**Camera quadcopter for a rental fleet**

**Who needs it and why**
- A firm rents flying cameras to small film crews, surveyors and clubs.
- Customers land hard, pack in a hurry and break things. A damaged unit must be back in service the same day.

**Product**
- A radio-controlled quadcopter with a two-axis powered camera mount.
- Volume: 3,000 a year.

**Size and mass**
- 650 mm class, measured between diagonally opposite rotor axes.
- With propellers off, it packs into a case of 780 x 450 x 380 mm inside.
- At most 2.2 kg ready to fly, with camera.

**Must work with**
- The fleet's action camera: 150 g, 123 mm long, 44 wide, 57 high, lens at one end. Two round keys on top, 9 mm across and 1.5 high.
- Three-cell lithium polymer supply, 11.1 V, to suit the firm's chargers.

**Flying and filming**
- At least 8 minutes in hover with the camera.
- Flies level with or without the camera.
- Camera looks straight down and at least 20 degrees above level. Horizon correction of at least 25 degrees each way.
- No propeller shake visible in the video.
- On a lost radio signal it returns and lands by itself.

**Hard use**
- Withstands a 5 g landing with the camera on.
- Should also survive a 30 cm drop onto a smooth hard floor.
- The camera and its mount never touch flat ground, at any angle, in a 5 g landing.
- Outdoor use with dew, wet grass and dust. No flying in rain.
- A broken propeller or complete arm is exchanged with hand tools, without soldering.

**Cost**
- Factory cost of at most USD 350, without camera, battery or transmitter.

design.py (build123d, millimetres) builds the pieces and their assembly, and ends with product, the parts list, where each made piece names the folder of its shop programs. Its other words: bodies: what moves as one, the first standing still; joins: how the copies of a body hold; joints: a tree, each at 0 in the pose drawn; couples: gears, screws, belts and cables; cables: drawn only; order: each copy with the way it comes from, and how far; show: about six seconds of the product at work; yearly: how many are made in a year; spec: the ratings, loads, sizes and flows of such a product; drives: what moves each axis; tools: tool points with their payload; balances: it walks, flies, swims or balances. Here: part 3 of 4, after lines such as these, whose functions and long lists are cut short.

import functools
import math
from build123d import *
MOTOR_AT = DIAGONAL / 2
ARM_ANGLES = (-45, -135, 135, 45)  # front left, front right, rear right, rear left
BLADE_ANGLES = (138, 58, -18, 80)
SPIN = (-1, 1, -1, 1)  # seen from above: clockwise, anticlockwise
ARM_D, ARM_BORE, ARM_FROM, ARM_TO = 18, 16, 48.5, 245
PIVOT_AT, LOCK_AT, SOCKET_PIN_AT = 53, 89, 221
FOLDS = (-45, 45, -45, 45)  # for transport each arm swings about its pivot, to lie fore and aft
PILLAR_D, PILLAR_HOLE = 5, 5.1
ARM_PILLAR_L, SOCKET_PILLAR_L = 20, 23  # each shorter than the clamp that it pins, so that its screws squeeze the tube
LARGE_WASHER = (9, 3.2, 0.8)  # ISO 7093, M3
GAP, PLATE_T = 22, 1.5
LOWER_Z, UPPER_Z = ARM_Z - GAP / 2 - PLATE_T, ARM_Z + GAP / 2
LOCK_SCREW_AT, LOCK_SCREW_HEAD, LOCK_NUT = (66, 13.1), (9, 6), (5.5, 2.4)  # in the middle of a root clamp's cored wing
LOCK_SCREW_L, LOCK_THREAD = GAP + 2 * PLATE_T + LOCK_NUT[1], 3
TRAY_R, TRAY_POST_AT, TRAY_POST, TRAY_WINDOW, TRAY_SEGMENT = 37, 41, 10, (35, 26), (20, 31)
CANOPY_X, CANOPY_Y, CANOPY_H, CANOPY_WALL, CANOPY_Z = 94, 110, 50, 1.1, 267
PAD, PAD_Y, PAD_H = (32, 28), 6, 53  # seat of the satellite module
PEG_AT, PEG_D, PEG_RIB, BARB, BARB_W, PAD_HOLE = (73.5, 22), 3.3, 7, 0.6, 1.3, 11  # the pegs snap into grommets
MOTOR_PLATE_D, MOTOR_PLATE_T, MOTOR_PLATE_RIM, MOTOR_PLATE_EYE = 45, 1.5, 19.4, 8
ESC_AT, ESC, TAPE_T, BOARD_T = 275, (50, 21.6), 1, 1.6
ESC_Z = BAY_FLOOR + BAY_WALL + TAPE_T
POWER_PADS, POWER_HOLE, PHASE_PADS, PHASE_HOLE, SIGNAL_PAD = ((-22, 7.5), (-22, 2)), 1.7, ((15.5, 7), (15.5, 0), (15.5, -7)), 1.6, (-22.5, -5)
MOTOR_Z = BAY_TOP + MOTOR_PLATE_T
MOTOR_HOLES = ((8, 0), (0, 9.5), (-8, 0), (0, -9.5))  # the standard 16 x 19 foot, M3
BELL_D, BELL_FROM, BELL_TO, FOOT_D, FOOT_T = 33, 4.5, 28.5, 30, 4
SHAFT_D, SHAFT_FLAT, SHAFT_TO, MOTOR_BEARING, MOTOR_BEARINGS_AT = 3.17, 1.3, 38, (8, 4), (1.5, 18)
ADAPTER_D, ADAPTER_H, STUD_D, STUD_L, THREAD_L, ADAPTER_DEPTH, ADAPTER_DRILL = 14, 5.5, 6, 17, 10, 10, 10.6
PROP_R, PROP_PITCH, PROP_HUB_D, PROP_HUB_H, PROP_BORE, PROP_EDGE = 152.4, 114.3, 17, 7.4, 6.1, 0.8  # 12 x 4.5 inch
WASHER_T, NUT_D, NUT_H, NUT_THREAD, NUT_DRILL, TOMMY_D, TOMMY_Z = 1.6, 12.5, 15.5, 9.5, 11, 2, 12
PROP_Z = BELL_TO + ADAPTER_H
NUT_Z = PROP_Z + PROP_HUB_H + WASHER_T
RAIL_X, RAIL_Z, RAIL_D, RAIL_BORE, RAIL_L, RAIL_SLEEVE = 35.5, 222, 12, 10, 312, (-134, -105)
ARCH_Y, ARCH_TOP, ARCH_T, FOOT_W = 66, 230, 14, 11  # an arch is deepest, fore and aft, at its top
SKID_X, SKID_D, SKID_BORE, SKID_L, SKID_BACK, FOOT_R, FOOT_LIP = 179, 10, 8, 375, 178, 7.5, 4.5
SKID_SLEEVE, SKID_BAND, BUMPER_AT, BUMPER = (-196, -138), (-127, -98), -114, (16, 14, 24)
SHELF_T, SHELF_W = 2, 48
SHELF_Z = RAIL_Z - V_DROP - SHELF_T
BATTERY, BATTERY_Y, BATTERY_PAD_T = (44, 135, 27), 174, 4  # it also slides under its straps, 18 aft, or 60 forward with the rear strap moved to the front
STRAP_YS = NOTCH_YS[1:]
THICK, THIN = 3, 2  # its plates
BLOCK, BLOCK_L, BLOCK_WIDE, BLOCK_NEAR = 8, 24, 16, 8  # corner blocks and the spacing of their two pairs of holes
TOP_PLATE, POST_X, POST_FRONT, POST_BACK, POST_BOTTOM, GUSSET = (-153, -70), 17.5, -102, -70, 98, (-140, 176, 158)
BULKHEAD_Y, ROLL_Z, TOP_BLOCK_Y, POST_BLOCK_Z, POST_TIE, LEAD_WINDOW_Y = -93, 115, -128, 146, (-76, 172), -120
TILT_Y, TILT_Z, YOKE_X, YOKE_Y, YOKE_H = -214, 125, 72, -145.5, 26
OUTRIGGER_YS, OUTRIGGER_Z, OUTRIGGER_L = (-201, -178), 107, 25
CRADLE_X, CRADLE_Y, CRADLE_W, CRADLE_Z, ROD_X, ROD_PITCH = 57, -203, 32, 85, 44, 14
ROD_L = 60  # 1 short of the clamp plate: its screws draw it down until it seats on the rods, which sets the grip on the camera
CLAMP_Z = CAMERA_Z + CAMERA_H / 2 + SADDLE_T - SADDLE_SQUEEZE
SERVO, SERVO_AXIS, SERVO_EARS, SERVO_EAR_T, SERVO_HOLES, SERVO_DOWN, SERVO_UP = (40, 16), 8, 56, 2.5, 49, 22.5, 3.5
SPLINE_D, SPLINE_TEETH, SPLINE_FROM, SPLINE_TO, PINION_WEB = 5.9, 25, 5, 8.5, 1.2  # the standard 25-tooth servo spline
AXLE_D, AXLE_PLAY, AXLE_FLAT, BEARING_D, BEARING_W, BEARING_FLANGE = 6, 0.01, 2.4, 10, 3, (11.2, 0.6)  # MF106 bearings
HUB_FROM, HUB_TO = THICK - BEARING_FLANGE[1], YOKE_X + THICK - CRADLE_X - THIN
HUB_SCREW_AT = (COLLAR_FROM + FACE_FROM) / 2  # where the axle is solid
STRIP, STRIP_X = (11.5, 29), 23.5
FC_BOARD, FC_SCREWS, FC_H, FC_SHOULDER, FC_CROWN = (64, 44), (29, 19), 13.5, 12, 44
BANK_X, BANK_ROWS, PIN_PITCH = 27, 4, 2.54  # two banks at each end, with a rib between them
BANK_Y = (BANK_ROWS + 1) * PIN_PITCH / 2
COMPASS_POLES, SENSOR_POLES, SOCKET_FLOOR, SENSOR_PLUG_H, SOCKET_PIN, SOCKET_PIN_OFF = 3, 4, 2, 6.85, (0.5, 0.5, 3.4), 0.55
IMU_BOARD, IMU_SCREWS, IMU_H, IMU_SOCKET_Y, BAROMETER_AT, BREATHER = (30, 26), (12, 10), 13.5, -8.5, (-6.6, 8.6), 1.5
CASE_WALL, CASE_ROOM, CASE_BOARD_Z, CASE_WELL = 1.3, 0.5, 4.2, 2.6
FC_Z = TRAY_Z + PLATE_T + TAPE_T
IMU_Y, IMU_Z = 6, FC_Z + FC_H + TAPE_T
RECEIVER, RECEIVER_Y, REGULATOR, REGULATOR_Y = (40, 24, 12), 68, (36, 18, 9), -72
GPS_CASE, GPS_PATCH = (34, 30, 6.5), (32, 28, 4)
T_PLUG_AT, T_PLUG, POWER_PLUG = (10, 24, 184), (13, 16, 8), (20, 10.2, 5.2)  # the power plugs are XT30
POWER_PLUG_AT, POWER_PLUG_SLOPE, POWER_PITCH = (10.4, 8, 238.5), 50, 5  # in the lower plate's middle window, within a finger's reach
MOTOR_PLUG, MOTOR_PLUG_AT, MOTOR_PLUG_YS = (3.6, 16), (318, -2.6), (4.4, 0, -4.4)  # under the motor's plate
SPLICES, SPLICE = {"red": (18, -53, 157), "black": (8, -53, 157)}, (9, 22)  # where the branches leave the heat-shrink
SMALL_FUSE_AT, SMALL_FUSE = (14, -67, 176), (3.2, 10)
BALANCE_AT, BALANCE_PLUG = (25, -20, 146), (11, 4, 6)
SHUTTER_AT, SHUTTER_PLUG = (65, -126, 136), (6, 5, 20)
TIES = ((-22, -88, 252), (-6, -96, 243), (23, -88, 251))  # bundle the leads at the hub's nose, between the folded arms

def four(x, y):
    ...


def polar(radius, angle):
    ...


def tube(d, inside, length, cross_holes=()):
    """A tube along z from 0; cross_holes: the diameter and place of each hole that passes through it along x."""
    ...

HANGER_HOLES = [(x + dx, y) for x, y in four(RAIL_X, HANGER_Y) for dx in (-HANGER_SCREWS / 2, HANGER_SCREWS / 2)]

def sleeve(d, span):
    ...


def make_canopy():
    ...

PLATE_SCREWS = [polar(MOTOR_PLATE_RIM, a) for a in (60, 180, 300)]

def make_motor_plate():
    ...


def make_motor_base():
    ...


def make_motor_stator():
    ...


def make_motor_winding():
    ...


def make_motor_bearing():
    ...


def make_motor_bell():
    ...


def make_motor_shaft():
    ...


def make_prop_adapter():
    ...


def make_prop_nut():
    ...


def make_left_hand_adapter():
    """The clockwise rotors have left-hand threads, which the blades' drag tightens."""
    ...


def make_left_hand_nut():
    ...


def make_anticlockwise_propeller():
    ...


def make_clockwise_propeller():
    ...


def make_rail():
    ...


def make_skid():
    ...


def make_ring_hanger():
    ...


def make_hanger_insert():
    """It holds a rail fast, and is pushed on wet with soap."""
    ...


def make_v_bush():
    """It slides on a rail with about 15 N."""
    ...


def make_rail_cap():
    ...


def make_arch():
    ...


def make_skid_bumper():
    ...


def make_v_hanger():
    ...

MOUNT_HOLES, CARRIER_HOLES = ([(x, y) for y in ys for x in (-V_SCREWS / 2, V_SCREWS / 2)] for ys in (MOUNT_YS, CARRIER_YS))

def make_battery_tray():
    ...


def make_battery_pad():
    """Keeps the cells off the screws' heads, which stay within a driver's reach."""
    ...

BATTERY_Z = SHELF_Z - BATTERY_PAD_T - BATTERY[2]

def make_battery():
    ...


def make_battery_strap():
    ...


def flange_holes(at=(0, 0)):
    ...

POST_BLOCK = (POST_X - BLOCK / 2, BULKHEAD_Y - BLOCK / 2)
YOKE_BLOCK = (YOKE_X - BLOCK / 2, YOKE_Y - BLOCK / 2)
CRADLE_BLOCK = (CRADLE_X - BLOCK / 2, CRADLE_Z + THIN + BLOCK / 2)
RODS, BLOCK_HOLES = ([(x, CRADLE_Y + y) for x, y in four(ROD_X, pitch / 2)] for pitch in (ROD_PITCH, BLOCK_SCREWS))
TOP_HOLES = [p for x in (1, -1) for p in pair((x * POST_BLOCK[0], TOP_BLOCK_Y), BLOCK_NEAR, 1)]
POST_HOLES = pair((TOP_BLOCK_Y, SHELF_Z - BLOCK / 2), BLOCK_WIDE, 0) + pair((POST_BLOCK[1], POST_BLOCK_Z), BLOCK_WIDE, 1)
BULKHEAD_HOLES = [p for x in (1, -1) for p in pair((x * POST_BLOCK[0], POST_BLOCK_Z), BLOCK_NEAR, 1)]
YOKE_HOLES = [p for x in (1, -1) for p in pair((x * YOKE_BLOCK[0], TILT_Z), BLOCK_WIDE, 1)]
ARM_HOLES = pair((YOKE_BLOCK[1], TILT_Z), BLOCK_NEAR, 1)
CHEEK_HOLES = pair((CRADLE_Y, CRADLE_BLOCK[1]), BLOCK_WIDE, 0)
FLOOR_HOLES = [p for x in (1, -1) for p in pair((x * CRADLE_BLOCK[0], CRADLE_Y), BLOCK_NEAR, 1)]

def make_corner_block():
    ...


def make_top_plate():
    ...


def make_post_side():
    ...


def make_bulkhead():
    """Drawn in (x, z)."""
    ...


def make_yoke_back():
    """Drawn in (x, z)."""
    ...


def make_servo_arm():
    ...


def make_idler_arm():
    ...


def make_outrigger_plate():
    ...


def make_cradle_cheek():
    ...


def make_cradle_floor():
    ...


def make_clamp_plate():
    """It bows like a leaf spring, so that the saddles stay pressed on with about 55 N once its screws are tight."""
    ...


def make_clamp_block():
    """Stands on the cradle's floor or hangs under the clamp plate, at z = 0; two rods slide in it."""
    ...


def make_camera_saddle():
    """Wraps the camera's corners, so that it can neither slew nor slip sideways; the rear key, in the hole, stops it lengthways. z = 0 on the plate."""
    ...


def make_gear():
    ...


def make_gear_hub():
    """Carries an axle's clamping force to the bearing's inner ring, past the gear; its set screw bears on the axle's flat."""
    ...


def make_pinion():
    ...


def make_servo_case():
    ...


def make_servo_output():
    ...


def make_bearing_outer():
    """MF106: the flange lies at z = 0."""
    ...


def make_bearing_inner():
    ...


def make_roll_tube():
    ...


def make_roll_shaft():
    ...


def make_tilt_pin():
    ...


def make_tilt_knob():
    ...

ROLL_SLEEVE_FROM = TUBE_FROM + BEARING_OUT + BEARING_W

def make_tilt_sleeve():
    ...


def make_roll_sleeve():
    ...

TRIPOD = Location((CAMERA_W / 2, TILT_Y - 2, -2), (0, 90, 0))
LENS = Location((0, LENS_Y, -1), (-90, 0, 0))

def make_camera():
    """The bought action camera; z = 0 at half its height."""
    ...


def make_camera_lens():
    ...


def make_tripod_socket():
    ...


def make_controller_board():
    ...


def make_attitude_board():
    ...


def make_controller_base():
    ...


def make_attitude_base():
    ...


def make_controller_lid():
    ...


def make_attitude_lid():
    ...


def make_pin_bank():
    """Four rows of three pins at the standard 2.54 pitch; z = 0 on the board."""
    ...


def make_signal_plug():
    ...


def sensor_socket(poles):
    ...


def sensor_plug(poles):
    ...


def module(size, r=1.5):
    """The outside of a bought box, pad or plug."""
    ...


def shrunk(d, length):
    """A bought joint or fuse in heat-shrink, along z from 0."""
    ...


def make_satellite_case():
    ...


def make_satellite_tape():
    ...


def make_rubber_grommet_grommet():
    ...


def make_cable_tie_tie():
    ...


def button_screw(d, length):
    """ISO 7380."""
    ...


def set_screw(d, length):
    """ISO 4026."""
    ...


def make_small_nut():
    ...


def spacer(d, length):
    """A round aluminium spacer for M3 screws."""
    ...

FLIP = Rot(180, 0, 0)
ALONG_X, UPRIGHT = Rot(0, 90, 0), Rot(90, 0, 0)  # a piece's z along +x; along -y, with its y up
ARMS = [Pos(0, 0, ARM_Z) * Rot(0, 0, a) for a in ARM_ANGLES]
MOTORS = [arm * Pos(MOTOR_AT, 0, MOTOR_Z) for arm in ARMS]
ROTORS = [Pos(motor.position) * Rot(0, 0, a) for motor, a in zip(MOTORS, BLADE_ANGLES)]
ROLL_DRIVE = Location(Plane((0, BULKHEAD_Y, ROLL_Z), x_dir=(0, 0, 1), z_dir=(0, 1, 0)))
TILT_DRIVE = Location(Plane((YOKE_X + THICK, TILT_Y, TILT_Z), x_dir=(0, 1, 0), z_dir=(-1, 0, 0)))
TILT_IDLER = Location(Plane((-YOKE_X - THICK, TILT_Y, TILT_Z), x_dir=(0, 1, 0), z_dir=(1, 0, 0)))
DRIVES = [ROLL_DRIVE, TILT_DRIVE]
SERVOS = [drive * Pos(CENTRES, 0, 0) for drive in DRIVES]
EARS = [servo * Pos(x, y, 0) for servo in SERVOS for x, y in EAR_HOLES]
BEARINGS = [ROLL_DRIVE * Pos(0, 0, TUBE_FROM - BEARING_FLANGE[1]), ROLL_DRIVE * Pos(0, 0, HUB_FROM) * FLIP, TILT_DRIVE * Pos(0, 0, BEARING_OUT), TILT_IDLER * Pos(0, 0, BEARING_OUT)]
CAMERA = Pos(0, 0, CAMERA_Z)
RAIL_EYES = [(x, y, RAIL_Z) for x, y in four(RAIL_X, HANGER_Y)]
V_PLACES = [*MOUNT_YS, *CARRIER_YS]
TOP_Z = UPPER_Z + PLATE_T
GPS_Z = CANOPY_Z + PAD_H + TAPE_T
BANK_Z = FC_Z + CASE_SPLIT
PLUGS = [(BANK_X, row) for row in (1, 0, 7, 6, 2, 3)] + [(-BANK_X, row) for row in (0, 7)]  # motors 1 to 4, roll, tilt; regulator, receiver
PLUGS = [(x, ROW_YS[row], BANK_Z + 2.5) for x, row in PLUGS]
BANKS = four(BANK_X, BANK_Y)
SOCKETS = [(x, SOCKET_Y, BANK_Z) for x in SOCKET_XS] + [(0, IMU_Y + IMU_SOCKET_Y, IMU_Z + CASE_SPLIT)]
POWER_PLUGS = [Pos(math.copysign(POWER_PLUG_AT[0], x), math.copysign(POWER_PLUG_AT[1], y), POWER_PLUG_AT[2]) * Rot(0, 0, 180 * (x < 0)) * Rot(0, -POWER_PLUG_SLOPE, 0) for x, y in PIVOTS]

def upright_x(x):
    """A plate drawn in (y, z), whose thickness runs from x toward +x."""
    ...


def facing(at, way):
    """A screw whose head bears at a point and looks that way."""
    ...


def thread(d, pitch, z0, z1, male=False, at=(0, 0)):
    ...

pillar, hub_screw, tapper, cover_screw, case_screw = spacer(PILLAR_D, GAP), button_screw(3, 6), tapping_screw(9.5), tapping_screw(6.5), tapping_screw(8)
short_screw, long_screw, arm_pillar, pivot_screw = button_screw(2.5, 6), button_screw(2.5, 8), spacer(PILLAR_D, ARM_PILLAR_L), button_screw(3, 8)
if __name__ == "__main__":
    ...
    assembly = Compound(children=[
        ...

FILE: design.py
        *[motor * Pos(0, 0, -MOTOR_PLATE_T) for motor in MOTORS] * make_motor_plate(),  # Motor plate
        *[motor * Pos(x, y, 0) for motor in MOTORS for x, y in PLATE_SCREWS] * tapper,  # Plate screw
        *[motor * Pos(x, y, -MOTOR_PLATE_T) * FLIP for motor in MOTORS for x, y in MOTOR_HOLES] * button_screw(3, 5),  # Motor screw
        *MOTORS * make_motor_base(),  # Motor base
        *MOTORS * make_motor_stator(),  # Motor stator
        *MOTORS * make_motor_winding(),  # Motor winding
        *[motor * Pos(0, 0, z) for motor in MOTORS for z in MOTOR_BEARINGS_AT] * make_motor_bearing(),  # Motor bearing
        *ROTORS * make_motor_bell(),  # Motor bell
        *ROTORS * make_motor_shaft(),  # Motor shaft
        *[rotor * Pos(0, 0, BELL_TO) for rotor in ROTORS[0::2]] * make_left_hand_adapter(),  # Left hand adapter
        *[rotor * Pos(0, 0, BELL_TO) for rotor in ROTORS[1::2]] * make_prop_adapter(),  # Prop adapter
        *[rotor * facing((x + math.copysign(5, x), 0, BELL_TO + ADAPTER_H / 2), (x, 0, 0)) for rotor in ROTORS for x in (SHAFT_FLAT, -SHAFT_D / 2)] * set_screw(3, 5),  # Set screw
        *[rotor * Pos(0, 0, PROP_Z) for rotor in ROTORS[0::2]] * make_clockwise_propeller(),  # Clockwise propeller
        *[rotor * Pos(0, 0, PROP_Z) for rotor in ROTORS[1::2]] * make_anticlockwise_propeller(),  # Anticlockwise propeller
        *[rotor * Pos(0, 0, PROP_Z + PROP_HUB_H) for rotor in ROTORS] * tube(12, 6.4, WASHER_T),  # Prop washer
        *[rotor * Pos(0, 0, NUT_Z) for rotor in ROTORS[0::2]] * make_left_hand_nut(),  # Left hand nut
        *[rotor * Pos(0, 0, NUT_Z) for rotor in ROTORS[1::2]] * make_prop_nut(),  # Prop nut
        *[Pos(eye) * UPRIGHT for eye in RAIL_EYES] * make_ring_hanger(),  # Ring hanger
        *[Pos(eye) * UPRIGHT for eye in RAIL_EYES] * make_hanger_insert(),  # Hanger insert
        *[Pos(x, y, LOWER_Z + PLATE_T) for x, y in HANGER_HOLES] * tapper,  # Hanger screw
        *[Pos(x, RAIL_L / 2, RAIL_Z) * UPRIGHT for x in (RAIL_X, -RAIL_X)] * make_rail(),  # Rail
        *[Pos(x, RAIL_SLEEVE[1], RAIL_Z) * UPRIGHT for x in (RAIL_X, -RAIL_X)] * sleeve(RAIL_D, RAIL_SLEEVE),  # Rail sleeve
        *[facing((x, y, RAIL_Z), (0, y, 0)) for x, y in four(RAIL_X, RAIL_L / 2)] * make_rail_cap(),  # Rail cap
        *[Pos(0, y, 0) * UPRIGHT for y in (-ARCH_Y, ARCH_Y)] * make_arch(),  # Arch
        *[Pos(x, SKID_BACK, FOOT_R) * UPRIGHT for x in (SKID_X, -SKID_X)] * make_skid(),  # Skid
        *[Pos(x, SKID_SLEEVE[1], FOOT_R) * UPRIGHT for x in (SKID_X, -SKID_X)] * sleeve(SKID_D, SKID_SLEEVE),  # Skid sleeve
        Pos(-SKID_X, SKID_BAND[1], FOOT_R) * UPRIGHT * sleeve(SKID_D, SKID_BAND),  # Skid band-1
        Pos(SKID_X, BUMPER_AT + BUMPER[2], FOOT_R) * UPRIGHT * make_skid_bumper(),  # Skid bumper-1
        *[Pos(0, y, RAIL_Z) * UPRIGHT for y in V_PLACES] * make_v_hanger(),  # V hanger
        *[Pos(x, y, RAIL_Z) * UPRIGHT for y in V_PLACES for x in (RAIL_X, -RAIL_X)] * make_v_bush(),  # V bush
        *[Pos(x, y, SHELF_Z) * FLIP for x, y in MOUNT_HOLES + CARRIER_HOLES] * tapper,  # Shelf screw
        Pos(0, 0, SHELF_Z) * make_battery_tray(),  # Battery tray-1
        Pos(0, 0, SHELF_Z - BATTERY_PAD_T) * make_battery_pad(),  # Battery pad-1
        Pos(0, BATTERY_Y, BATTERY_Z) * make_battery(),  # Battery-1
        *[Pos(0, y, BATTERY_Z) * UPRIGHT for y in STRAP_YS] * make_battery_strap(),  # Battery strap
        Pos(0, 0, SHELF_Z) * make_top_plate(),  # Top plate-1
        *[upright_x(x) for x in (POST_X, -POST_X - THIN)] * make_post_side(),  # Post side
        Pos(0, BULKHEAD_Y + THICK, 0) * UPRIGHT * make_bulkhead(),  # Bulkhead-1
        *[Pos(s * POST_BLOCK[0], TOP_BLOCK_Y, SHELF_Z - BLOCK / 2) * UPRIGHT for s in (1, -1)] * (block := make_corner_block()),  # Corner block
        *[Pos(s * POST_BLOCK[0], POST_BLOCK[1], POST_BLOCK_Z) for s in (1, -1)] * block,  # Corner block
        *[Pos(s * YOKE_BLOCK[0], YOKE_BLOCK[1], TILT_Z) * Rot(0, 0, 90) for s in (1, -1)] * block,  # Corner block
        *[Pos(s * CRADLE_BLOCK[0], CRADLE_Y, CRADLE_BLOCK[1]) * UPRIGHT for s in (1, -1)] * block,  # Corner block
        *[Pos(x, y, SHELF_Z + SHELF_T) for x, y in TOP_HOLES] * short_screw,  # Top plate screw
        *[facing((s * (POST_X + THIN), y, z), (s, 0, 0)) for s in (1, -1) for y, z in POST_HOLES] * short_screw,  # Post screw
        *[facing((x, BULKHEAD_Y + THICK, z), (0, 1, 0)) for x, z in BULKHEAD_HOLES] * long_screw,  # Bulkhead screw
        *[facing((x, BULKHEAD_Y + THICK, z), (0, 1, 0)) for x, z in flange_holes((0, ROLL_Z))] * short_screw,  # Roll tube screw
        Pos(-POST_X, *POST_TIE) * ALONG_X * spacer(6, 2 * POST_X),  # Post tie-1
        *[facing((s * (POST_X + THIN), *POST_TIE), (s, 0, 0)) for s in (1, -1)] * hub_screw,  # Tie screw
        ROLL_DRIVE * make_roll_tube(),  # Roll tube-1
        ROLL_DRIVE * make_roll_shaft(),  # Roll shaft-1
        ROLL_DRIVE * Pos(0, 0, ROLL_SLEEVE_FROM) * make_roll_sleeve(),  # Roll sleeve-1
        *BEARINGS * make_bearing_outer(),  # Bearing outer ring
        *BEARINGS * make_bearing_inner(),  # Bearing inner ring
        *SERVOS * make_servo_case(),  # Servo case
        *SERVOS * make_servo_output(),  # Servo output
        *SERVOS * make_pinion(),  # Pinion
        *[servo * Pos(0, 0, SPLINE_TO + PINION_WEB) for servo in SERVOS] * short_screw,  # Pinion screw
        *[ear * Pos(0, 0, -SERVO_EAR_T) * FLIP for ear in EARS[:6]] * long_screw,  # Servo screw
        *[ear * Pos(0, 0, THICK) for ear in EARS[:6]] * make_small_nut(),  # Servo nut
        *[ear * Pos(0, 0, -SERVO_EAR_T) * FLIP for ear in EARS[6:]] * button_screw(2.5, 10),  # Servo arm screw
        *DRIVES * make_gear(),  # Gear
        *DRIVES * make_gear_hub(),  # Gear hub
        *[drive * facing((-AXLE_FLAT - 3, 0, HUB_SCREW_AT), (-1, 0, 0)) for drive in DRIVES] * set_screw(2.5, 3),  # Hub set screw
        *(ends := [ROLL_DRIVE * Pos(0, 0, HUB_TO), TILT_DRIVE * Pos(0, 0, HUB_TO + THIN), TILT_IDLER * Pos(0, 0, HUB_TO + THIN)]) * tube(*LARGE_WASHER),  # Axle washer
        *[end * Pos(0, 0, LARGE_WASHER[2]) for end in ends] * hub_screw,  # Axle screw
        Pos(0, YOKE_Y + THICK, 0) * UPRIGHT * make_yoke_back(),  # Yoke back-1
        *[facing((x, YOKE_Y, z), (0, -1, 0)) for x, z in flange_holes((0, ROLL_Z))] * short_screw,  # Flange screw
        *[facing((x, YOKE_Y + THICK, z), (0, 1, 0)) for x, z in YOKE_HOLES] * long_screw,  # Yoke screw
        upright_x(YOKE_X) * make_servo_arm(),  # Servo arm-1
        upright_x(-YOKE_X - THICK) * make_idler_arm(),  # Idler arm-1
        *[facing((-YOKE_X - THICK, y, z), (-1, 0, 0)) for y, z in ARM_HOLES] * long_screw,  # Idler screw
        Pos(YOKE_X + THICK, OUTRIGGER_YS[0], OUTRIGGER_Z) * ALONG_X * (outrigger := spacer(6, OUTRIGGER_L)),  # Front outrigger-1
        Pos(YOKE_X + THICK, OUTRIGGER_YS[1], OUTRIGGER_Z) * ALONG_X * outrigger,  # Rear outrigger-1
        upright_x(YOKE_X + THICK + OUTRIGGER_L) * make_outrigger_plate(),  # Outrigger plate-1
        *[facing((x, y, OUTRIGGER_Z), (s, 0, 0)) for x, s in ((YOKE_X, -1), (YOKE_X + THICK + OUTRIGGER_L + THIN, 1)) for y in OUTRIGGER_YS] * button_screw(3, 8),  # Outrigger screw
        TILT_DRIVE * make_tilt_pin(),  # Tilt pin-1
        TILT_IDLER * make_tilt_knob(),  # Tilt knob-1
        TILT_IDLER * Pos(0, 0, HUB_FROM) * make_tilt_sleeve(),  # Tilt sleeve-1
        *[upright_x(x) for x in (CRADLE_X, -CRADLE_X - THIN)] * make_cradle_cheek(),  # Cradle cheek
        Pos(0, 0, CRADLE_Z) * make_cradle_floor(),  # Cradle floor-1
        *[facing((s * (CRADLE_X + THIN), y, z), (s, 0, 0)) for s in (1, -1) for y, z in CHEEK_HOLES] * short_screw,  # Cheek screw
        *[Pos(x, y, CRADLE_Z) * FLIP for x, y in FLOOR_HOLES] * short_screw,  # Floor screw
        *[Pos(x, y, CRADLE_Z + THIN) for x, y in RODS] * spacer(PILLAR_D, ROD_L),  # Clamp rod
        *[Pos(x, y, CRADLE_Z) * FLIP for x, y in RODS] * hub_screw,  # Rod screw
        *(faces := [Pos(0, CRADLE_Y, CRADLE_Z + THIN), Pos(0, CRADLE_Y, CLAMP_Z) * Rot(0, 180, 0)]) * make_camera_saddle(),  # Camera saddle
        *[face * Pos(x, 0, 0) for face in faces for x in (ROD_X, -ROD_X)] * make_clamp_block(),  # Clamp block
        *[facing((x, y, z), (0, 0, way)) for z, way in ((CRADLE_Z, -1), (CLAMP_Z + THIN, 1)) for x, y in BLOCK_HOLES] * case_screw,  # Block screw
        Pos(0, 0, CLAMP_Z) * make_clamp_plate(),  # Clamp plate-1
        *[Pos(x, y, CLAMP_Z + THIN) for x, y in RODS] * button_screw(3, 8),  # Clamp screw
        CAMERA * make_camera(),  # Camera-1
        CAMERA * LENS * make_camera_lens(),  # Camera lens-1
        CAMERA * TRIPOD * make_tripod_socket(),  # Tripod socket-1
        *[Pos(x, 0, FC_Z - TAPE_T) for x in (STRIP_X, -STRIP_X)] * module((*STRIP, TAPE_T), 0.5),  # Controller strip
        Pos(0, 0, FC_Z) * make_controller_base(),  # Controller base-1
        Pos(0, 0, FC_Z + CASE_BOARD_Z) * make_controller_board(),  # Controller board-1
        Pos(0, 0, FC_Z) * make_controller_lid(),  # Controller lid-1
        *[Pos(x, y, BANK_Z) for x, y in BANKS] * make_pin_bank(),  # Pin bank
        *[Pos(at) * Rot(0, 0, 180 * (at[0] < 0)) for at in PLUGS] * make_signal_plug(),  # Signal plug
        Pos(SOCKETS[0]) * sensor_socket(COMPASS_POLES),  # Compass socket-1
        Pos(SOCKETS[0]) * Pos(0, 0, SOCKET_FLOOR) * sensor_plug(COMPASS_POLES),  # Compass plug-1
        *[Pos(at) for at in SOCKETS[1:]] * sensor_socket(SENSOR_POLES),  # Sensor socket
        *[Pos(x, y, z + SOCKET_FLOOR) for x, y, z in SOCKETS[1:]] * sensor_plug(SENSOR_POLES),  # Sensor plug
        Pos(0, IMU_Y, IMU_Z - TAPE_T) * module((*IMU_BOARD, TAPE_T)),  # Attitude tape-1
        Pos(0, IMU_Y, IMU_Z) * make_attitude_base(),  # Attitude base-1
        Pos(0, IMU_Y, IMU_Z + CASE_BOARD_Z) * make_attitude_board(),  # Attitude board-1
        Pos(0, IMU_Y, IMU_Z) * make_attitude_lid(),  # Attitude lid-1
        *[Pos(x, y, FC_Z + CASE_WELL) * FLIP for x, y in four(*FC_SCREWS)] * case_screw,  # Case screw
        *[Pos(x, IMU_Y + y, IMU_Z + CASE_WELL) * FLIP for x, y in four(*IMU_SCREWS)] * case_screw,  # Case screw
        *[Pos(0, y, TOP_Z) for y in (RECEIVER_Y + 4, REGULATOR_Y)] * module((32, 16, TAPE_T)),  # Module tape
        Pos(0, RECEIVER_Y, TOP_Z + TAPE_T) * module(RECEIVER),  # Receiver-1
        Pos(0, REGULATOR_Y, TOP_Z + TAPE_T) * module(REGULATOR),  # Regulator-1
        *[plug * Pos(0, 0, -POWER_PLUG[2] / 2) for plug in POWER_PLUGS] * module(POWER_PLUG, 0.5),  # Power plug
        Pos(T_PLUG_AT) * Pos(0, 0, -T_PLUG[2] / 2) * module(T_PLUG, 1),  # Battery plug-1
        facing(SPLICES["red"], (0, 1, 0)) * shrunk(*SPLICE),  # Main fuse-1
        facing(SPLICES["black"], (0, 1, 0)) * shrunk(*SPLICE),  # Return splice-1
        Pos(SMALL_FUSE_AT) * shrunk(*SMALL_FUSE),  # Regulator fuse-1
        Pos(BALANCE_AT) * module(BALANCE_PLUG, 0.5),  # Balance plug-1
        Pos(SHUTTER_AT) * module(SHUTTER_PLUG, 2),  # Shutter plug-1
        *[Pos(at) * turn for at, turn in zip(TIES, (UPRIGHT * FLIP, Rot(0, 0, 90), UPRIGHT * FLIP))] * make_cable_tie_tie(),  # Cable tie
        *[Pos(x, y, TOP_Z) for x, y in four(*PEG_AT)] * make_rubber_grommet_grommet(),  # Grommet
        Pos(0, 0, CANOPY_Z) * make_canopy(),  # Canopy-1
        Pos(0, PAD_Y, GPS_Z - TAPE_T) * make_satellite_tape(),  # Satellite tape-1
        Pos(0, PAD_Y, GPS_Z) * make_satellite_case(),  # Satellite case-1
        Pos(0, PAD_Y, GPS_Z + GPS_CASE[2]) * module((GPS_CASE[0] + 1, GPS_CASE[1] + 1, BOARD_T), 1),  # Satellite board-1
        Pos(0, PAD_Y, GPS_Z + GPS_CASE[2] + BOARD_T) * module(GPS_PATCH, 3),  # Satellite antenna-1
    ])


def names(piece, first, last=None):
    return [f"{piece}-{k}" for k in range(first, (last or first) + 1)]


def made(material, finish, *pieces):
    return {piece: {"folder": piece.lower().replace(" ", "_"), "material": material, "finish": finish} for piece in pieces}


def bought(name, material, finish, grams, **more):
    return {"bought": name, "material": material, "finish": finish, "grams": grams, **more}


def standard(name, finish, *pieces):
    return {piece: {"bought": name, "finish": finish} for piece in pieces}


def round_spacer(d, length, finish="black anodised"):
    grams = round(2.7e-3 * math.pi / 4 * (d * d - 2.5 ** 2) * length, 1)
    return bought(f"aluminium round spacer M3 x {length:g}, threaded, outside {d}", "aluminium", finish, grams, threads=[thread(3, 0.5, 0, length)])


def tape(size):
    return bought(f"double-sided foam tape, 1 mm, {size}", "foam", "white foam", 0.2)


def film(d, grams):
    return bought(f"self-adhesive vinyl sleeve for a {d} mm tube", "PVC", "#f2c218 plastic", grams, flexible=True)


MOTOR, SERVO_NAME = "brushless outrunner motor 2612, 900 KV, 11.1 V, 18 A, shaft 3.17", "hobby servo slim 26 g, 40 x 16, metal gears, 180 deg, 5 V, 0.35 N m, 0.12 s"
CAMERA_NAME, GPS_NAME, BEARING_NAME = "action camera 1080p with its own cell, 123 x 44 x 57", "satellite receiver and compass module 5 V with patch antenna", "flanged ball bearing MF106ZZ, 6 x 10 x 3"
BLACK, CARBON = "#1d1d1f plastic", "#29292b plastic"
pieces = {
    **made("phenolic laminate", CARBON, "Lower plate", "Upper plate", "Controller tray", "Battery tray", "Top plate", "Post side", "Bulkhead", "Yoke back", "Servo arm", "Idler arm",
           "Outrigger plate", "Cradle cheek", "Cradle floor", "Clamp plate"),
    **made("phenolic laminate", "#3a3b3e plastic", "Arm tube", "Rail", "Skid"),

    **made("PA6", BLACK, "Short stiffener", "Long stiffener", "Pinion"),
    **made("PA6-GF30", BLACK, "Side brace", "End brace", "Root clamp", "Lock clamp", "Motor mount", "Vent cover", "Ring hanger", "Arch", "V hanger", "Clamp block"),
    **made("PA6-GF30", "#79828c plastic", "Clockwise propeller", "Anticlockwise propeller"),
    **made("ASA", "#3c3f44 plastic", "Canopy"),
    **made("ABS", "#2e2f33 plastic", "Controller base", "Controller lid", "Attitude base", "Attitude lid"),
    **made("acetal (POM)", BLACK, "Gear"),
    **made("rubber EPDM", "black rubber", "Hanger insert", "V bush", "Rail cap", "Camera saddle"),
    **made("rubber EPDM", "#f2c218 rubber", "Skid bumper"),
    **made("foam", "black foam", "Battery pad"),
    **made("aluminium 5052-H32", "black anodised", "Motor plate"),
    **made("aluminium 6061-T6", "black anodised", "Prop adapter", "Prop nut", "Left hand adapter", "Left hand nut", "Corner block", "Roll tube", "Roll sleeve", "Tilt pin", "Tilt knob", "Tilt sleeve", "Gear hub"),
    **made("aluminium 7075-T6", "black anodised", "Roll shaft", "Lock screw"),  # the lock screw has a nylon locking patch
    **made("FR4", "green", "Speed controller", "Controller board", "Attitude board"),
    **standard("ISO7380 M3x6", "stainless steel", "Lower screw", "Upper screw", "Tray screw", "Tie screw", "Axle screw", "Rod screw"),
    **standard("ISO7380 M3x5", "stainless steel", "Motor screw"),
    **standard("ISO7380 M3x8", "blackened steel", "Outrigger screw", "Socket screw"),
    **standard("ISO7380 M3x8", "stainless steel", "Pivot screw"),
    **standard("ISO7380 M3x8", "blackened steel", "Clamp screw"),  # with a nylon locking patch
    **standard("ISO7380 M2.5x6", "stainless steel", "Top plate screw", "Post screw", "Pinion screw", "Cheek screw", "Floor screw", "Roll tube screw", "Flange screw"),
    **standard("ISO7380 M2.5x8", "stainless steel", "Bulkhead screw", "Yoke screw", "Idler screw", "Servo screw"),
    **standard("ISO7380 M2.5x10", "stainless steel", "Servo arm screw"),
    **standard("ISO4032 M2.5", "stainless steel", "Servo nut"),
    **standard("ISO4026 M3x5", "blackened steel", "Set screw"),
    **standard("ISO4026 M2.5x3", "blackened steel", "Hub set screw"),
    **standard("TAPPING 2.2x9.5", "zinc steel", "Plate screw", "Hanger screw", "Shelf screw"),
    **standard("TAPPING 2.2x6.5", "zinc steel", "Cover screw"),
    **standard("TAPPING 2.2x8", "zinc steel", "Case screw", "Block screw"),
    "Prop washer": bought("aluminium washer 6.4 x 12 x 1.6", "aluminium", "black anodised", 0.35),
    "Lock nut": bought("hexagon nut M3, 5.5 across flats, 2.4 high", "stainless steel", "stainless steel", 0.36, threads=[thread(3, 0.5, 0, LOCK_NUT[1])]),
    "Axle washer": bought("large washer ISO 7093 M3, 3.2 x 9 x 0.8", "stainless steel", "stainless steel", 0.35),
    "Socket washer": bought("large washer ISO 7093 M3, 3.2 x 9 x 0.8", "mild steel", "blackened steel", 0.35),
    "Socket pillar": round_spacer(PILLAR_D, SOCKET_PILLAR_L),
    "Pillar": round_spacer(PILLAR_D, GAP), "Arm pillar": round_spacer(PILLAR_D, ARM_PILLAR_L), "Tray post": round_spacer(6, TRAY_POST), "Post tie": round_spacer(6, 2 * POST_X), "Clamp rod": round_spacer(PILLAR_D, ROD_L),
    "Front outrigger": round_spacer(6, OUTRIGGER_L, "plain aluminium"), "Rear outrigger": round_spacer(6, OUTRIGGER_L),
    "Motor base": bought(MOTOR, "aluminium", "black anodised", 7, threads=[thread(3, 0.5, 0, FOOT_T, at=at) for at in MOTOR_HOLES]),
    "Motor stator": bought(MOTOR, "silicon steel", "steel", 17),
    "Motor winding": bought(MOTOR, "copper", "copper", 11),
    "Motor bearing": bought(MOTOR, "bearing steel", "steel", 0.8),
    "Motor bell": bought(MOTOR, "aluminium, steel and magnets", "black anodised", 21),
    "Motor shaft": bought(MOTOR, "hardened steel", "steel", 2.3),
    "Servo case": bought(SERVO_NAME, "PA6, glass-filled", "black plastic", 24),
    "Servo output": bought(SERVO_NAME, "brass", "brass", 2, threads=[thread(2.5, 0.45, SPLINE_TO, SPLINE_TO - 6)]),
    "Bearing outer ring": bought(BEARING_NAME, "bearing steel", "steel", 0.55),
    "Bearing inner ring": bought(BEARING_NAME, "bearing steel", "steel", 0.3),
    "Camera": bought(CAMERA_NAME, "ABS", "#2b2c2f plastic", 144),
    "Camera lens": bought(CAMERA_NAME, "glass", "#101214 plastic", 3),
    "Tripod socket": bought(CAMERA_NAME, "brass", "nickel", 2),
    "Battery": bought("lithium polymer pack 3S, 11.1 V, 4400 mAh, 25 C, 135 x 44 x 27, with balance lead", "lithium polymer cells in shrink film", "#45408c plastic", 335),
    "Battery strap": bought("hook-and-loop strap 16 x 250", "fabric", "black fabric", 2),
    "Battery plug": bought("T plug and socket, two-pole, 60 A, 80 A for short bursts", "nylon", "red plastic", 5),
    "Balance plug": bought("balance plug, four-pole, 2.5 mm pitch", "nylon", "white plastic", 0.3),
    "Shutter plug": bought("in-line plug and socket, two-pole, for the camera's remote lead", "PVC and brass", "black plastic", 1),
    "Cable tie": bought("cable tie 2.5 x 100, nylon, 80 N", "pa66", "#e8472b plastic", 0.3, flexible=True),
    "Main fuse": bought("solder-in fuse link 80 A, 32 V, in heat-shrink", "copper and polyolefin", "red plastic", 3),
    "Return splice": bought("solder splice in heat-shrink", "copper and polyolefin", "black plastic", 2),
    "Regulator fuse": bought("wire-ended fuse 3 A, in heat-shrink", "ceramic and polyolefin", "red plastic", 0.3),
    "Power plug": bought("XT30 plug and socket, two-pole, keyed, 15 A, 30 A for short bursts", "nylon", "red plastic", 2),
    "Motor plug": bought("bullet plug and socket 2 mm, 25 A, in heat-shrink", "brass and polyolefin", "black plastic", 0.5),
    "Pin bank": bought("pin header 3x4, 2.54 mm pitch, straight", "PBT and brass", "black plastic", 0.7),
    "Signal plug": bought("servo plug, three-pole, 2.54 mm pitch, keyed", "nylon and brass", "black plastic", 0.4),
    "Sensor socket": bought("shrouded socket JST PH, four-pole, 2 mm pitch, upright", "nylon and brass", "white plastic", 0.3),
    "Sensor plug": bought("plug JST PH, four-pole, 2 mm pitch, keyed", "nylon and brass", "white plastic", 0.2),
    "Compass socket": bought("shrouded socket JST PH, three-pole, 2 mm pitch, upright", "nylon and brass", "white plastic", 0.25),
    "Compass plug": bought("plug JST PH, three-pole, 2 mm pitch, keyed", "nylon and brass", "white plastic", 0.15),
    "Receiver": bought("radio receiver 2.4 GHz, 8 channels, 5 V", "ABS", "black plastic", 10),
    "Regulator": bought("switching regulator 6 to 20 V in, 5 V 3 A out, with a pack-voltage sense core behind 10k", "circuit board in shrink film", "blue plastic", 8),
    "Satellite case": bought(GPS_NAME, "ABS", "black plastic", 4), "Satellite board": bought(GPS_NAME, "FR4", "#58a884 plastic", 4), "Satellite antenna": bought(GPS_NAME, "ceramic", "#efe6cf plastic", 9),
    "Grommet": bought("rubber grommet for a 5 mm hole, 5 x 3, 1.5 mm panel", "rubber", "black rubber", 0.19, flexible=True),
    "Speed controller tape": tape("18 x 19"), "Controller strip": tape("12 x 29"), "Attitude tape": tape("30 x 26"), "Module tape": tape("32 x 16"), "Satellite tape": tape("30 x 26"),
    "Arm sleeve": film(ARM_D, 1.5), "Rail sleeve": film(RAIL_D, 0.3), "Skid sleeve": film(SKID_D, 0.4), "Skid band": film(SKID_D, 0.2),
}
for adapter, nut, hand in (("Prop adapter", "Prop nut", {}), ("Left hand adapter", "Left hand nut", {"left": True})):
    pieces[adapter]["threads"] = [thread(STUD_D, 1, ADAPTER_H + STUD_L, ADAPTER_H + STUD_L - THREAD_L, male=True) | hand]
    pieces[nut]["threads"] = [thread(STUD_D, 1, 0, NUT_THREAD) | hand]
pieces["Lock screw"]["threads"] = [thread(3, 0.5, LOCK_SCREW_L, LOCK_SCREW_L - LOCK_THREAD, male=True)]

PROPS = ["Clockwise propeller-1", "Anticlockwise propeller-1", "Clockwise propeller-2", "Anticlockwise propeller-2"]
ADAPTERS = ["Left hand adapter-1", "Prop adapter-1", "Left hand adapter-2", "Prop adapter-2"]
NUTS = ["Left hand nut-1", "Prop nut-1", "Left hand nut-2", "Prop nut-2"]
CONTROLLER_SOCKETS = [*names("Pin bank", 1, 4), "Compass socket-1", *names("Sensor socket", 1, 2)]
FOUR = (1, 2, 3, 4)
UP, DOWN, LEFT, RIGHT, FORE, AFT = [0, 0, 1], [0, 0, -1], [1, 0, 0], [-1, 0, 0], [0, -1, 0], [0, 1, 0]

bodies = {
    "frame": [],
    **{f"rotor {k}": [f"Motor bell-{k}", f"Motor shaft-{k}", ADAPTERS[k - 1], *names("Set screw", 2 * k - 1, 2 * k), PROPS[k - 1], f"Prop washer-{k}", NUTS[k - 1]] for k in FOUR},
    "roll pinion": ["Servo output-1", "Pinion-1", "Pinion screw-1"],
    "yoke": ["Roll shaft-1", "Roll sleeve-1", *names("Bearing inner ring", 1, 2), "Gear-1", "Gear hub-1", "Hub set screw-1", "Axle washer-1", "Axle screw-1",
             "Yoke back-1", *names("Flange screw", 1, 4), *names("Yoke screw", 1, 4),
             *names("Corner block", 5, 6), "Servo arm-1", "Idler arm-1", *names("Idler screw", 1, 2), "Front outrigger-1", "Rear outrigger-1", "Outrigger plate-1",
             *names("Outrigger screw", 1, 4), "Servo case-2", *names("Servo screw", 5, 6), *names("Servo arm screw", 1, 2), *names("Servo nut", 5, 6), *names("Bearing outer ring", 3, 4)],
    "tilt pinion": ["Servo output-2", "Pinion-2", "Pinion screw-2"],
    "cradle": ["Tilt pin-1", "Tilt knob-1", "Tilt sleeve-1", *names("Bearing inner ring", 3, 4), "Gear-2", "Gear hub-2", "Hub set screw-2",
               *names("Axle washer", 2, 3), *names("Axle screw", 2, 3), *names("Cradle cheek", 1, 2),
               "Cradle floor-1", *names("Corner block", 7, 8), *names("Cheek screw", 1, 4), *names("Floor screw", 1, 4), *names("Clamp rod", 1, 4), *names("Rod screw", 1, 4),
               *names("Clamp block", 1, 4), *names("Block screw", 1, 8), "Clamp plate-1", *names("Clamp screw", 1, 4), *names("Camera saddle", 1, 2), "Camera-1", "Camera lens-1", "Tripod socket-1"],
}

# Screws in metal, set screws and servo nuts go in with medium threadlocker, which is not listed as a join; the lock and clamp screws, which are undone in use, have a nylon patch instead
joins = [
    *[[f"Lock clamp-{k + half}", f"Arm tube-{k}", "glue"] for k in FOUR for half in (0, 4)],
    *[[f"{piece}-{k}", f"Arm tube-{k}", "glue"] for k in FOUR for piece in ("Short stiffener", "Long stiffener")],
    *[[f"Arm sleeve-{k}", f"Arm tube-{k}", "glue"] for k in (1, 2)],
    *[[f"Speed controller tape-{k}", f"{piece}-{k}", "glue"] for k in FOUR for piece in ("Motor mount", "Speed controller")],
    *[[f"Hanger insert-{k}", other, "press"] for k, rail in zip(FOUR, (1, 2, 2, 1)) for other in (f"Ring hanger-{k}", f"Rail-{rail}")],
    *[[f"Rail cap-{k}", f"Rail-{rail}", "press"] for k, rail in zip(FOUR, (1, 2, 2, 1))],
    *[[f"V bush-{k + 1}", other, "press"] for k in range(8) for other in (f"V hanger-{k // 2 + 1}", f"Rail-{k % 2 + 1}")],
    *[[f"{piece}-{k}", f"Arch-{a}", "snap"] for a in (1, 2) for k in (1, 2) for piece in ("Rail", "Skid")],  # the jaws also stay sprung, with 110 N on a rail and 35 N on a skid; only the snap is listed
    *[[f"{piece} sleeve-{k}", f"{piece}-{k}", "glue"] for k in (1, 2) for piece in ("Rail", "Skid")],
    ["Skid band-1", "Skid-2", "glue"], ["Skid bumper-1", "Skid-1", "press"],
    ["Battery pad-1", "Battery tray-1", "glue"],
    *[[f"Battery strap-{k}", other, "tie"] for k in (1, 2) for other in ("Battery-1", "Battery tray-1")],  # closed by hook and loop
    *[[f"Bearing outer ring-{k}", seat, "glue"] for k, seat in zip(FOUR, ("Roll tube-1", "Roll tube-1", "Servo arm-1", "Idler arm-1"))],  # retaining compound
    *[[f"Gear-{k}", f"Gear hub-{k}", "press"] for k in (1, 2)],
    ["Camera saddle-1", "Cradle floor-1", "glue"], ["Camera saddle-2", "Clamp plate-1", "glue"],
    *[[f"Controller strip-{k}", other, "glue"] for k in (1, 2) for other in ("Controller tray-1", "Controller base-1")],
    *[[part, "Controller board-1", "solder"] for part in CONTROLLER_SOCKETS],
    ["Sensor socket-3", "Attitude board-1", "solder"],
    *[[f"Signal plug-{k + 1}", f"Pin bank-{BANKS.index((x, math.copysign(BANK_Y, y))) + 1}", "press"] for k, (x, y, _) in enumerate(PLUGS)],
    *[[f"Sensor plug-{k}", f"Sensor socket-{k}", "press"] for k in (1, 2, 3)], ["Compass plug-1", "Compass socket-1", "press"],
    ["Attitude tape-1", "Controller lid-1", "glue"], ["Attitude tape-1", "Attitude base-1", "glue"],
    *[[f"Module tape-{k}", other, "glue"] for k, unit in ((1, "Receiver-1"), (2, "Regulator-1")) for other in ("Upper plate-1", unit)],
    *[[f"Grommet-{k}", other, "snap"] for k in FOUR for other in ("Upper plate-1", "Canopy-1")],
    ["Satellite tape-1", "Canopy-1", "glue"], ["Satellite tape-1", "Satellite case-1", "glue"],
    *[[f"Lock nut-{k}", "Upper plate-1", "glue"] for k in FOUR],
]


def put(copies, way=None, travel=30, **more):
    return {"put": [copies] if isinstance(copies, str) else copies, **({"from": way, "travel": travel} if way else {}), **more}


def group(name, *steps):
    return {"group": name, "steps": list(steps)}


def level(angle):
    return [*polar(1, angle), 0]


def arm_steps(k):
    out, inward, left, right = (level(ARM_ANGLES[k - 1] + turn) for turn in (0, 180, 90, -90))
    motor = [f"Motor {part}-{k}" for part in ("base", "stator", "winding", "bell", "shaft")] + names("Motor bearing", 2 * k - 1, 2 * k)
    return [
        group(f"motor {k}", put(motor), put(f"Motor plate-{k}", DOWN), put(names("Motor screw", 4 * k - 3, 4 * k), DOWN)),
        group(f"tube {k}", put(f"Arm tube-{k}"), put(f"Short stiffener-{k}", inward), put(f"Long stiffener-{k}", out, 50), put(f"Lock clamp-{k}", DOWN), put(f"Lock clamp-{k + 4}", UP),
              *[put(f"Arm sleeve-{k}", in_place="wound")] * (k < 3)),
        # The speed controller comes with its leads and plugs on. They pass the mount's window and the open tube, and lie aside for the pillars
        group(f"arm {k}", put(f"Motor mount-{k}"), put(f"Speed controller tape-{k}", UP), put(f"Speed controller-{k}", UP), put(f"@tube {k}", inward, 40), put(f"Socket pillar-{k}", UP),
              put(f"Socket washer-{k}", DOWN), put(f"Socket screw-{k}", DOWN), put(f"Socket washer-{k + 4}", UP), put(f"Socket screw-{k + 4}", UP),
              put(names("Motor plug", 3 * k - 2, 3 * k), UP), put(f"@motor {k}", UP), put(names("Plate screw", 3 * k - 2, 3 * k), UP, 45),
              put(f"Vent cover-{k}", UP, 50), put(names("Cover screw", 4 * k - 3, 4 * k - 2), left), put(names("Cover screw", 4 * k - 1, 4 * k), right)),
    ]


def rotor_steps(k):
    angle = BLADE_ANGLES[k - 1]
    return [put(ADAPTERS[k - 1], UP), put(f"Set screw-{2 * k - 1}", level(angle)), put(f"Set screw-{2 * k}", level(angle + 180)),
            put(PROPS[k - 1], UP), put(f"Prop washer-{k}", UP), put(NUTS[k - 1], UP)]


def bearing(k):
    return [f"Bearing outer ring-{k}", f"Bearing inner ring-{k}"]


order = [
    *[step for k in FOUR for step in arm_steps(k)],
    *[group(f"hanger {k}", put(f"Ring hanger-{k}"), put(f"Hanger insert-{k}", AFT)) for k in FOUR],
    *[group(f"v {k}", put(f"V hanger-{k}"), put(names("V bush", 2 * k - 1, 2 * k), AFT)) for k in FOUR],
    group("landing gear", put(names("Arch", 1, 2)), put("Skid-1", RIGHT, 14), put("Skid-2", LEFT, 14), put("Skid bumper-1", FORE, 120),
          *[put(f"Rail-{k}", path=[[-5 * side, 0, 0], [-18 * side, 0, 15]]) for k, side in ((1, 1), (2, -1))],
          put(["Skid band-1", *names("Skid sleeve", 1, 2)], in_place="wound"), *[put(f"@hanger {k}", AFT if k < 3 else FORE, 90) for k in FOUR]),
    *[group(f"gear {k}", put(f"Gear hub-{k}"), put(f"Gear-{k}", way)) for k, way in ((1, AFT), (2, RIGHT))],
    group("roll head", put("Bulkhead-1"), put("Roll tube-1", FORE), put(names("Corner block", 3, 4), FORE), put(names("Bulkhead screw", 1, 4) + names("Roll tube screw", 1, 4), AFT), put(bearing(1), FORE), put("Roll sleeve-1", AFT, 50), put(bearing(2), AFT),
          put(["Servo case-1", "Servo output-1"], FORE, 60), put(names("Servo screw", 1, 4), FORE, 60), put(names("Servo nut", 1, 4), AFT), put("Roll shaft-1", FORE, 70),
          put("@gear 1", AFT), put("Axle washer-1", AFT), put("Axle screw-1", AFT), put("Hub set screw-1", DOWN), put("Pinion-1", AFT), put("Pinion screw-1", AFT)),
    group("tilt drive", put("Servo arm-1"), put(bearing(3), LEFT), put(["Servo case-2", "Servo output-2"], LEFT), put(names("Servo screw", 5, 6), LEFT), put(names("Servo nut", 5, 6), RIGHT),
          put("Pinion-2", RIGHT), put("Pinion screw-2", RIGHT), put(["Front outrigger-1", "Rear outrigger-1"], LEFT), put(names("Outrigger screw", 1, 2), RIGHT), put("Outrigger plate-1", LEFT),
          put(names("Outrigger screw", 3, 4), LEFT), put("Tilt pin-1", LEFT), put("@gear 2", RIGHT), put("Cradle cheek-1", RIGHT), put("Axle washer-2", RIGHT), put("Axle screw-2", RIGHT),
          put("Hub set screw-2", FORE)),
    group("tilt idler", put("Idler arm-1"), put(bearing(4), RIGHT), put("Tilt knob-1", RIGHT), put("Tilt sleeve-1", LEFT), put("Cradle cheek-2", LEFT), put("Axle washer-3", LEFT), put("Axle screw-3", LEFT)),
    group("yoke", put("Yoke back-1"), put(names("Corner block", 5, 6), FORE), put(names("Yoke screw", 1, 4), AFT), put("@tilt drive", LEFT), put(names("Servo arm screw", 1, 2), LEFT),
          put("@tilt idler", RIGHT), put(names("Idler screw", 1, 2), RIGHT)),
    group("cradle", put("Cradle floor-1"), put(names("Corner block", 7, 8), UP), put(names("Floor screw", 1, 4), DOWN), put(names("Clamp rod", 1, 4), UP), put(names("Rod screw", 1, 4), DOWN),
          put(names("Clamp block", 1, 2), UP, 60), put(names("Block screw", 1, 4), DOWN), put("Camera saddle-1", UP)),
    group("clamp", put("Clamp plate-1"), put(names("Clamp block", 3, 4), DOWN), put(names("Block screw", 5, 8), UP), put("Camera saddle-2", DOWN)),
    group("camera mount", put("Top plate-1"), put("@v 1", UP), put("@v 2", UP), put(names("Shelf screw", 1, 4), DOWN), put(names("Corner block", 1, 2), DOWN), put(names("Top plate screw", 1, 4), UP, 50),
          put("Post side-1", LEFT), put(names("Post screw", 1, 2), LEFT), put("@roll head", RIGHT, 70), put(names("Post screw", 3, 4), LEFT), put("Post tie-1", RIGHT), put("Tie screw-1", LEFT),
          put("Post side-2", RIGHT), put([*names("Post screw", 5, 8), "Tie screw-2"], RIGHT), put("@yoke", FORE), put(names("Flange screw", 1, 4), FORE, 90),
          put("@cradle", DOWN, 70), put(names("Cheek screw", 1, 2), LEFT), put(names("Cheek screw", 3, 4), RIGHT),
          put(["Camera-1", "Camera lens-1", "Tripod socket-1"], UP, 25), put("@clamp", UP), put(names("Clamp screw", 1, 4), UP)),
    group("battery carrier", put("Battery tray-1"), put("@v 3", UP), put("@v 4", UP), put(names("Shelf screw", 5, 8), DOWN), put("Battery pad-1", DOWN)),
    group("controller board", put("Controller board-1"), put(CONTROLLER_SOCKETS, UP)),
    group("controller", put("Controller base-1"), put("@controller board", UP), put("Controller lid-1", UP), put(names("Case screw", 1, 4), DOWN)),
    group("attitude board", put("Attitude board-1"), put("Sensor socket-3", UP)),
    group("attitude unit", put("Attitude base-1"), put("@attitude board", UP), put("Attitude lid-1", UP), put(names("Case screw", 5, 8), DOWN)),
    put("Lower plate-1"), put(names("Pillar", 1, 8) + names("Tray post", 1, 4), UP), put(names("Lower screw", 1, 12), DOWN), put(names("Side brace", 1, 2) + names("End brace", 1, 2), UP),
    put(names("Pivot screw", 1, 4), DOWN), put(names("Arm pillar", 1, 4), UP), put(names("Root clamp", 1, 4), UP), *[put(f"@arm {k}", UP) for k in FOUR], put(names("Root clamp", 5, 8), UP),
    put("Controller tray-1", UP), put(names("Tray screw", 1, 4), UP), put("Upper plate-1", UP), put(names("Upper screw", 1, 8) + names("Pivot screw", 5, 8), UP), put(names("Grommet", 1, 4), UP),
    put(names("Lock nut", 1, 4), UP), put(names("Lock screw", 1, 4), DOWN),
    put(names("Power plug", 1, 4), DOWN), put("@landing gear", DOWN), put(names("Hanger screw", 1, 8), UP), put("@camera mount", FORE, 80), put("@battery carrier", AFT, 80),
    put(names("Rail sleeve", 1, 2), in_place="wound"), put(names("Rail cap", 1, 2), AFT), put(names("Rail cap", 3, 4), FORE),
    put(names("Controller strip", 1, 2), UP), put("@controller", UP), put("Attitude tape-1", UP), put("@attitude unit", UP), put(names("Module tape", 1, 2), UP), put(["Receiver-1", "Regulator-1"], UP),
    *[put(plug, UP) for plug in names("Signal plug", 1, 8)], put([*names("Sensor plug", 1, 3), "Compass plug-1"], UP), put("Canopy-1", UP, 60), put("Satellite tape-1", UP), put(["Satellite case-1", "Satellite board-1", "Satellite antenna-1"], UP),
    *[step for k in FOUR for step in rotor_steps(k)],
    put("Battery-1", AFT, 160), put(names("Battery strap", 1, 2), in_place="tied"),
    put(["Battery plug-1", "Main fuse-1", "Return splice-1", "Balance plug-1", "Shutter plug-1"], DOWN), put("Regulator fuse-1", AFT, 8), put(names("Cable tie", 1, 3), in_place="tied"),
]


def lead(d, colour, *points):
    """A cable through points; one that isn't on the frame is given as (body, point)."""
    on = [p if isinstance(p[0], str) else ("frame", p) for p in points]
    at = [Vector(p) for _, p in on]
    steps = [(b - a).normalized() for a, b in zip(at, at[1:])]
    ways = [(a + b).normalized() for a, b in zip(steps[:1] + steps, steps + steps[-1:])]
    return {"d": d, "finish": f"{colour} plastic", "through": [[body, [round(v, 2) for v in p], [round(v, 3) for v in way]] for (body, _), p, way in zip(on, at, ways)]}


def ribbon(colours, across, *points, plug=None):
    """A flat lead: its cores lie side by side, a step of `across` apart. It may end in a plug on a pin bank, with its first core on the inboard pin."""
    steps = [Vector(across)] * len(points)
    if plug:
        outboard, pitch = Vector(math.copysign(1, plug[0]), 0, 0), steps[0].length
        steps[-1:] = (steps[0].normalized() + outboard).normalized() * pitch, outboard * pitch, outboard * PIN_PITCH
        points += into(plug, 14)
    shift = lambda p, by: (p[0], shift(p[1], by)) if isinstance(p[0], str) else tuple(Vector(p) + by)
    return [lead(1.1, colour, *[shift(p, step * (k - (len(colours) - 1) / 2)) for p, step in zip(points, steps)]) for k, colour in enumerate(colours)]


def on_arm(k, *points):
    return [tuple((ARMS[k - 1] * Pos(p)).position) for p in points]


def into(plug, height):
    """The last points of a lead that comes down onto a plug."""
    x, y, z = plug
    return (x, y, z + height + 7), (x, y, z + height)


PAD_Z = ESC_Z + BOARD_T + 0.8
PHASE_LOOP = [polar(5.2, angle) for angle in range(-90, 121, 35)]  # out of the platform and back under the bell
# The controller's red, yellow and black lead: y and z beside the plate's boss, and the motor plug that each goes to
STRAIGHT_PHASES, CROSSED_PHASES = ((8, -1.2, 0), (5, -1.2, 1), (-7, -1.2, 2)), ((8, 1.2, 1), (5, -2.6, 0), (-7, -1.2, 2))
THREE_CORES, TWO_CORES, SIDEWAYS = ("white", "red", "black"), ("red", "black"), (1.15, 0, 0)


def down_the_nose(aside):
    """A lead's way from under the canopy, through its tie and over the lower plate's edge."""
    x, y, z = TIES[2]
    return (x + 5, -70, 269 + aside), (x + 1, y + 2 + aside, 264), (x, y + aside, z), (x - 1, y - 4 + aside, 244), (x - 3, -96 + aside, 236)


def arm_cables(k):
    """At the root all five cores pass the pivot on the side that opens, away from the tray's post, when the arm is folded."""
    cables, droop, free = [], (-44, -54, -30, -12)[k - 1], -math.copysign(1, FOLDS[k - 1])
    for colour, (px, py), side, z in zip(TWO_CORES, POWER_PADS, (1, -1), (1.2, -1.2)):
        sx, sy, sz = SPLICES[colour]
        on_plug = lambda x, up=0: tuple((POWER_PLUGS[k - 1] * Pos(x, side * free * POWER_PITCH / 2, up)).position)
        end, y, low = POWER_PLUG[0] / 2, 4.2 * free, z - 2.1
        cables.append(lead(2.2, colour, on_plug(end), on_plug(end + 5, -2), *on_arm(k, (33, free * (11.5 + 1.5 * side), -5.5), (41, free * (8 + 1.2 * side), low - 3), (ARM_FROM, y, low), (PIVOT_AT, y, low), (64, y, low),
                                                                                 (160, 4.2, low), (210, 4.5, z), (SOCKET_PIN_AT, 4.5, z), (232, 4.4, z), (246, 4, z), (ESC_AT + px, py, PAD_Z + 0.3))))
        x0, y0, _ = on_plug(-end - 6, -2)
        cables.append(lead(2.2, colour, (sx, sy, sz), (sx, sy - 7, sz + 9), (sx + 3 * x0, droop, 184), (3 * x0 + 4, (droop + 2 * y0) / 3, 208), on_plug(-end - 6, -2), on_plug(-end)))
    plug, y = PLUGS[k - 1], 4.4 * free
    cables += ribbon(THREE_CORES, (*polar(1.15, ARM_ANGLES[k - 1] - 90), 0),
                     *on_arm(k, (ESC_AT + SIGNAL_PAD[0], SIGNAL_PAD[1], PAD_Z), (246, -3.5, 0), (232, -4.3, 0), (SOCKET_PIN_AT, -4.5, 0), (210, -4.5, 0), (160, -4.4, 1.6), (64, y, 1.6), (PIVOT_AT, y, 1.6),
                             (ARM_FROM, y, 1.8), (43.5, 8 * free, 5.5), (41, 12 * free, 14), (33, 14 * free, 36)), (plug[0] - 3, plug[1] * 2, plug[2] + 35), plug=plug)
    start, z = MOTOR_PLUG_AT
    phases = CROSSED_PHASES if SPIN[k - 1] > 0 else STRAIGHT_PHASES
    for colour, (px, py), (side, up, mate), y in zip(("red", "yellow", "black"), PHASE_PADS, phases, MOTOR_PLUG_YS):
        cables.append(lead(1.6, colour, *on_arm(k, (ESC_AT + px, py, PAD_Z), (297, py, 0.3), (306, side, up), (start, MOTOR_PLUG_YS[mate], z))))
        cables.append(lead(1.6, colour, *on_arm(k, (start + MOTOR_PLUG[1], y, z), (342, 0.6 * y, 0.6), *[(351.5 + dx, 0.6 * y, 6.4 + dz) for dx, dz in PHASE_LOOP], (MOTOR_AT + FOOT_D / 2, 0.6 * y, MOTOR_Z + 2))))
    return cables


def regulator_way(d):
    """From above its fuse, through two ties at the nose."""
    return ((10 + d, -78, 203), (12 + d, -91, 226), (TIES[1][0] + 10, TIES[1][1], TIES[1][2] + d - 2), (*TIES[1][:2], TIES[1][2] + d), (-15, -93, 243.5 + d), (TIES[0][0] + 1.5 + d, TIES[0][1] - 1, 247 + d),
            (TIES[0][0] + d, *TIES[0][1:]), (TIES[0][0] - 1 + d, -87, 263), (-26, -79 - d, 269), (-REGULATOR[0] / 2, REGULATOR_Y - d, 270))


def to_the_satellite(socket, aside):
    """Long enough to lift the canopy and unplug it."""
    x = socket[0]
    return *into(socket, SOCKET_FLOOR + SENSOR_PLUG_H)[::-1], (x, -30, 288), (0.8 * x, -62, 292), (0.5 * x, -68, 300), (aside, -55, 306), (aside, -8, 306), (aside, PAD_Y, GPS_Z - 7), (aside, PAD_Y, GPS_Z)


# Electrics
# Battery rail, 11.1 V (12.6 charged), 20 A in hover and 74 A at most: pack > T plug (the only isolator) > 80 A fuse, 12 AWG > four branches, 18 AWG, 18 A each > power plug >
#   speed controller 1 to 4 (20 A) > three phase leads with bullet plugs > motor.
# The four motors and the four speed controllers are alike. Rotors 1 and 3 are plugged colour to colour and turn clockwise; on 2 and 4 red and yellow are crossed, and they turn anticlockwise.
# A speed controller holds its motor to 7,000 rpm, which is 18 A on any charge; it stops a blocked rotor within 0.1 s, and reads its own temperature. It has no low-voltage cut-off.
# The pack has no protection board, whose trip would drop the craft. The flight controller reads the pack through the regulator's third core and a divider:
#   at 3.5 V a cell it sounds its buzzer and flashes its lamp, and at 3.3 V it comes down on all four rotors.
#   The divider's upper 10k is in the regulator, so that its plug does no harm on another row or turned round.
# 5 V rail, 3 A: main fuse > 3 A fuse > regulator > controller's input bank > receiver, attitude unit, satellite module and both servos (1 A each, stalled).
# Speed controllers 1 to 4, the roll servo and the tilt servo take their pulses from the controller's output bank, each by a flat three-wire lead; a speed controller leaves the red core unused.
# On both banks the signal pin (white core; the regulator's yellow) is inboard, 5 V (red) in the middle, and ground (black, at the plug's key) outboard.
# The receiver's sum signal enters the input bank; its shutter channel runs to the camera.
# The white sockets take the satellite module's compass (I2C), the attitude unit with its barometer (I2C), and the satellite receiver (serial).
# The motors have no brakes or encoders, and there is no stop button: they stop when the pilot disarms them. On a lost signal the craft holds its height, flies home, lands and disarms.
BATTERY_FRONT, BATTERY_MIDDLE = BATTERY_Y - BATTERY[1] / 2, BATTERY_Z + BATTERY[2] / 2
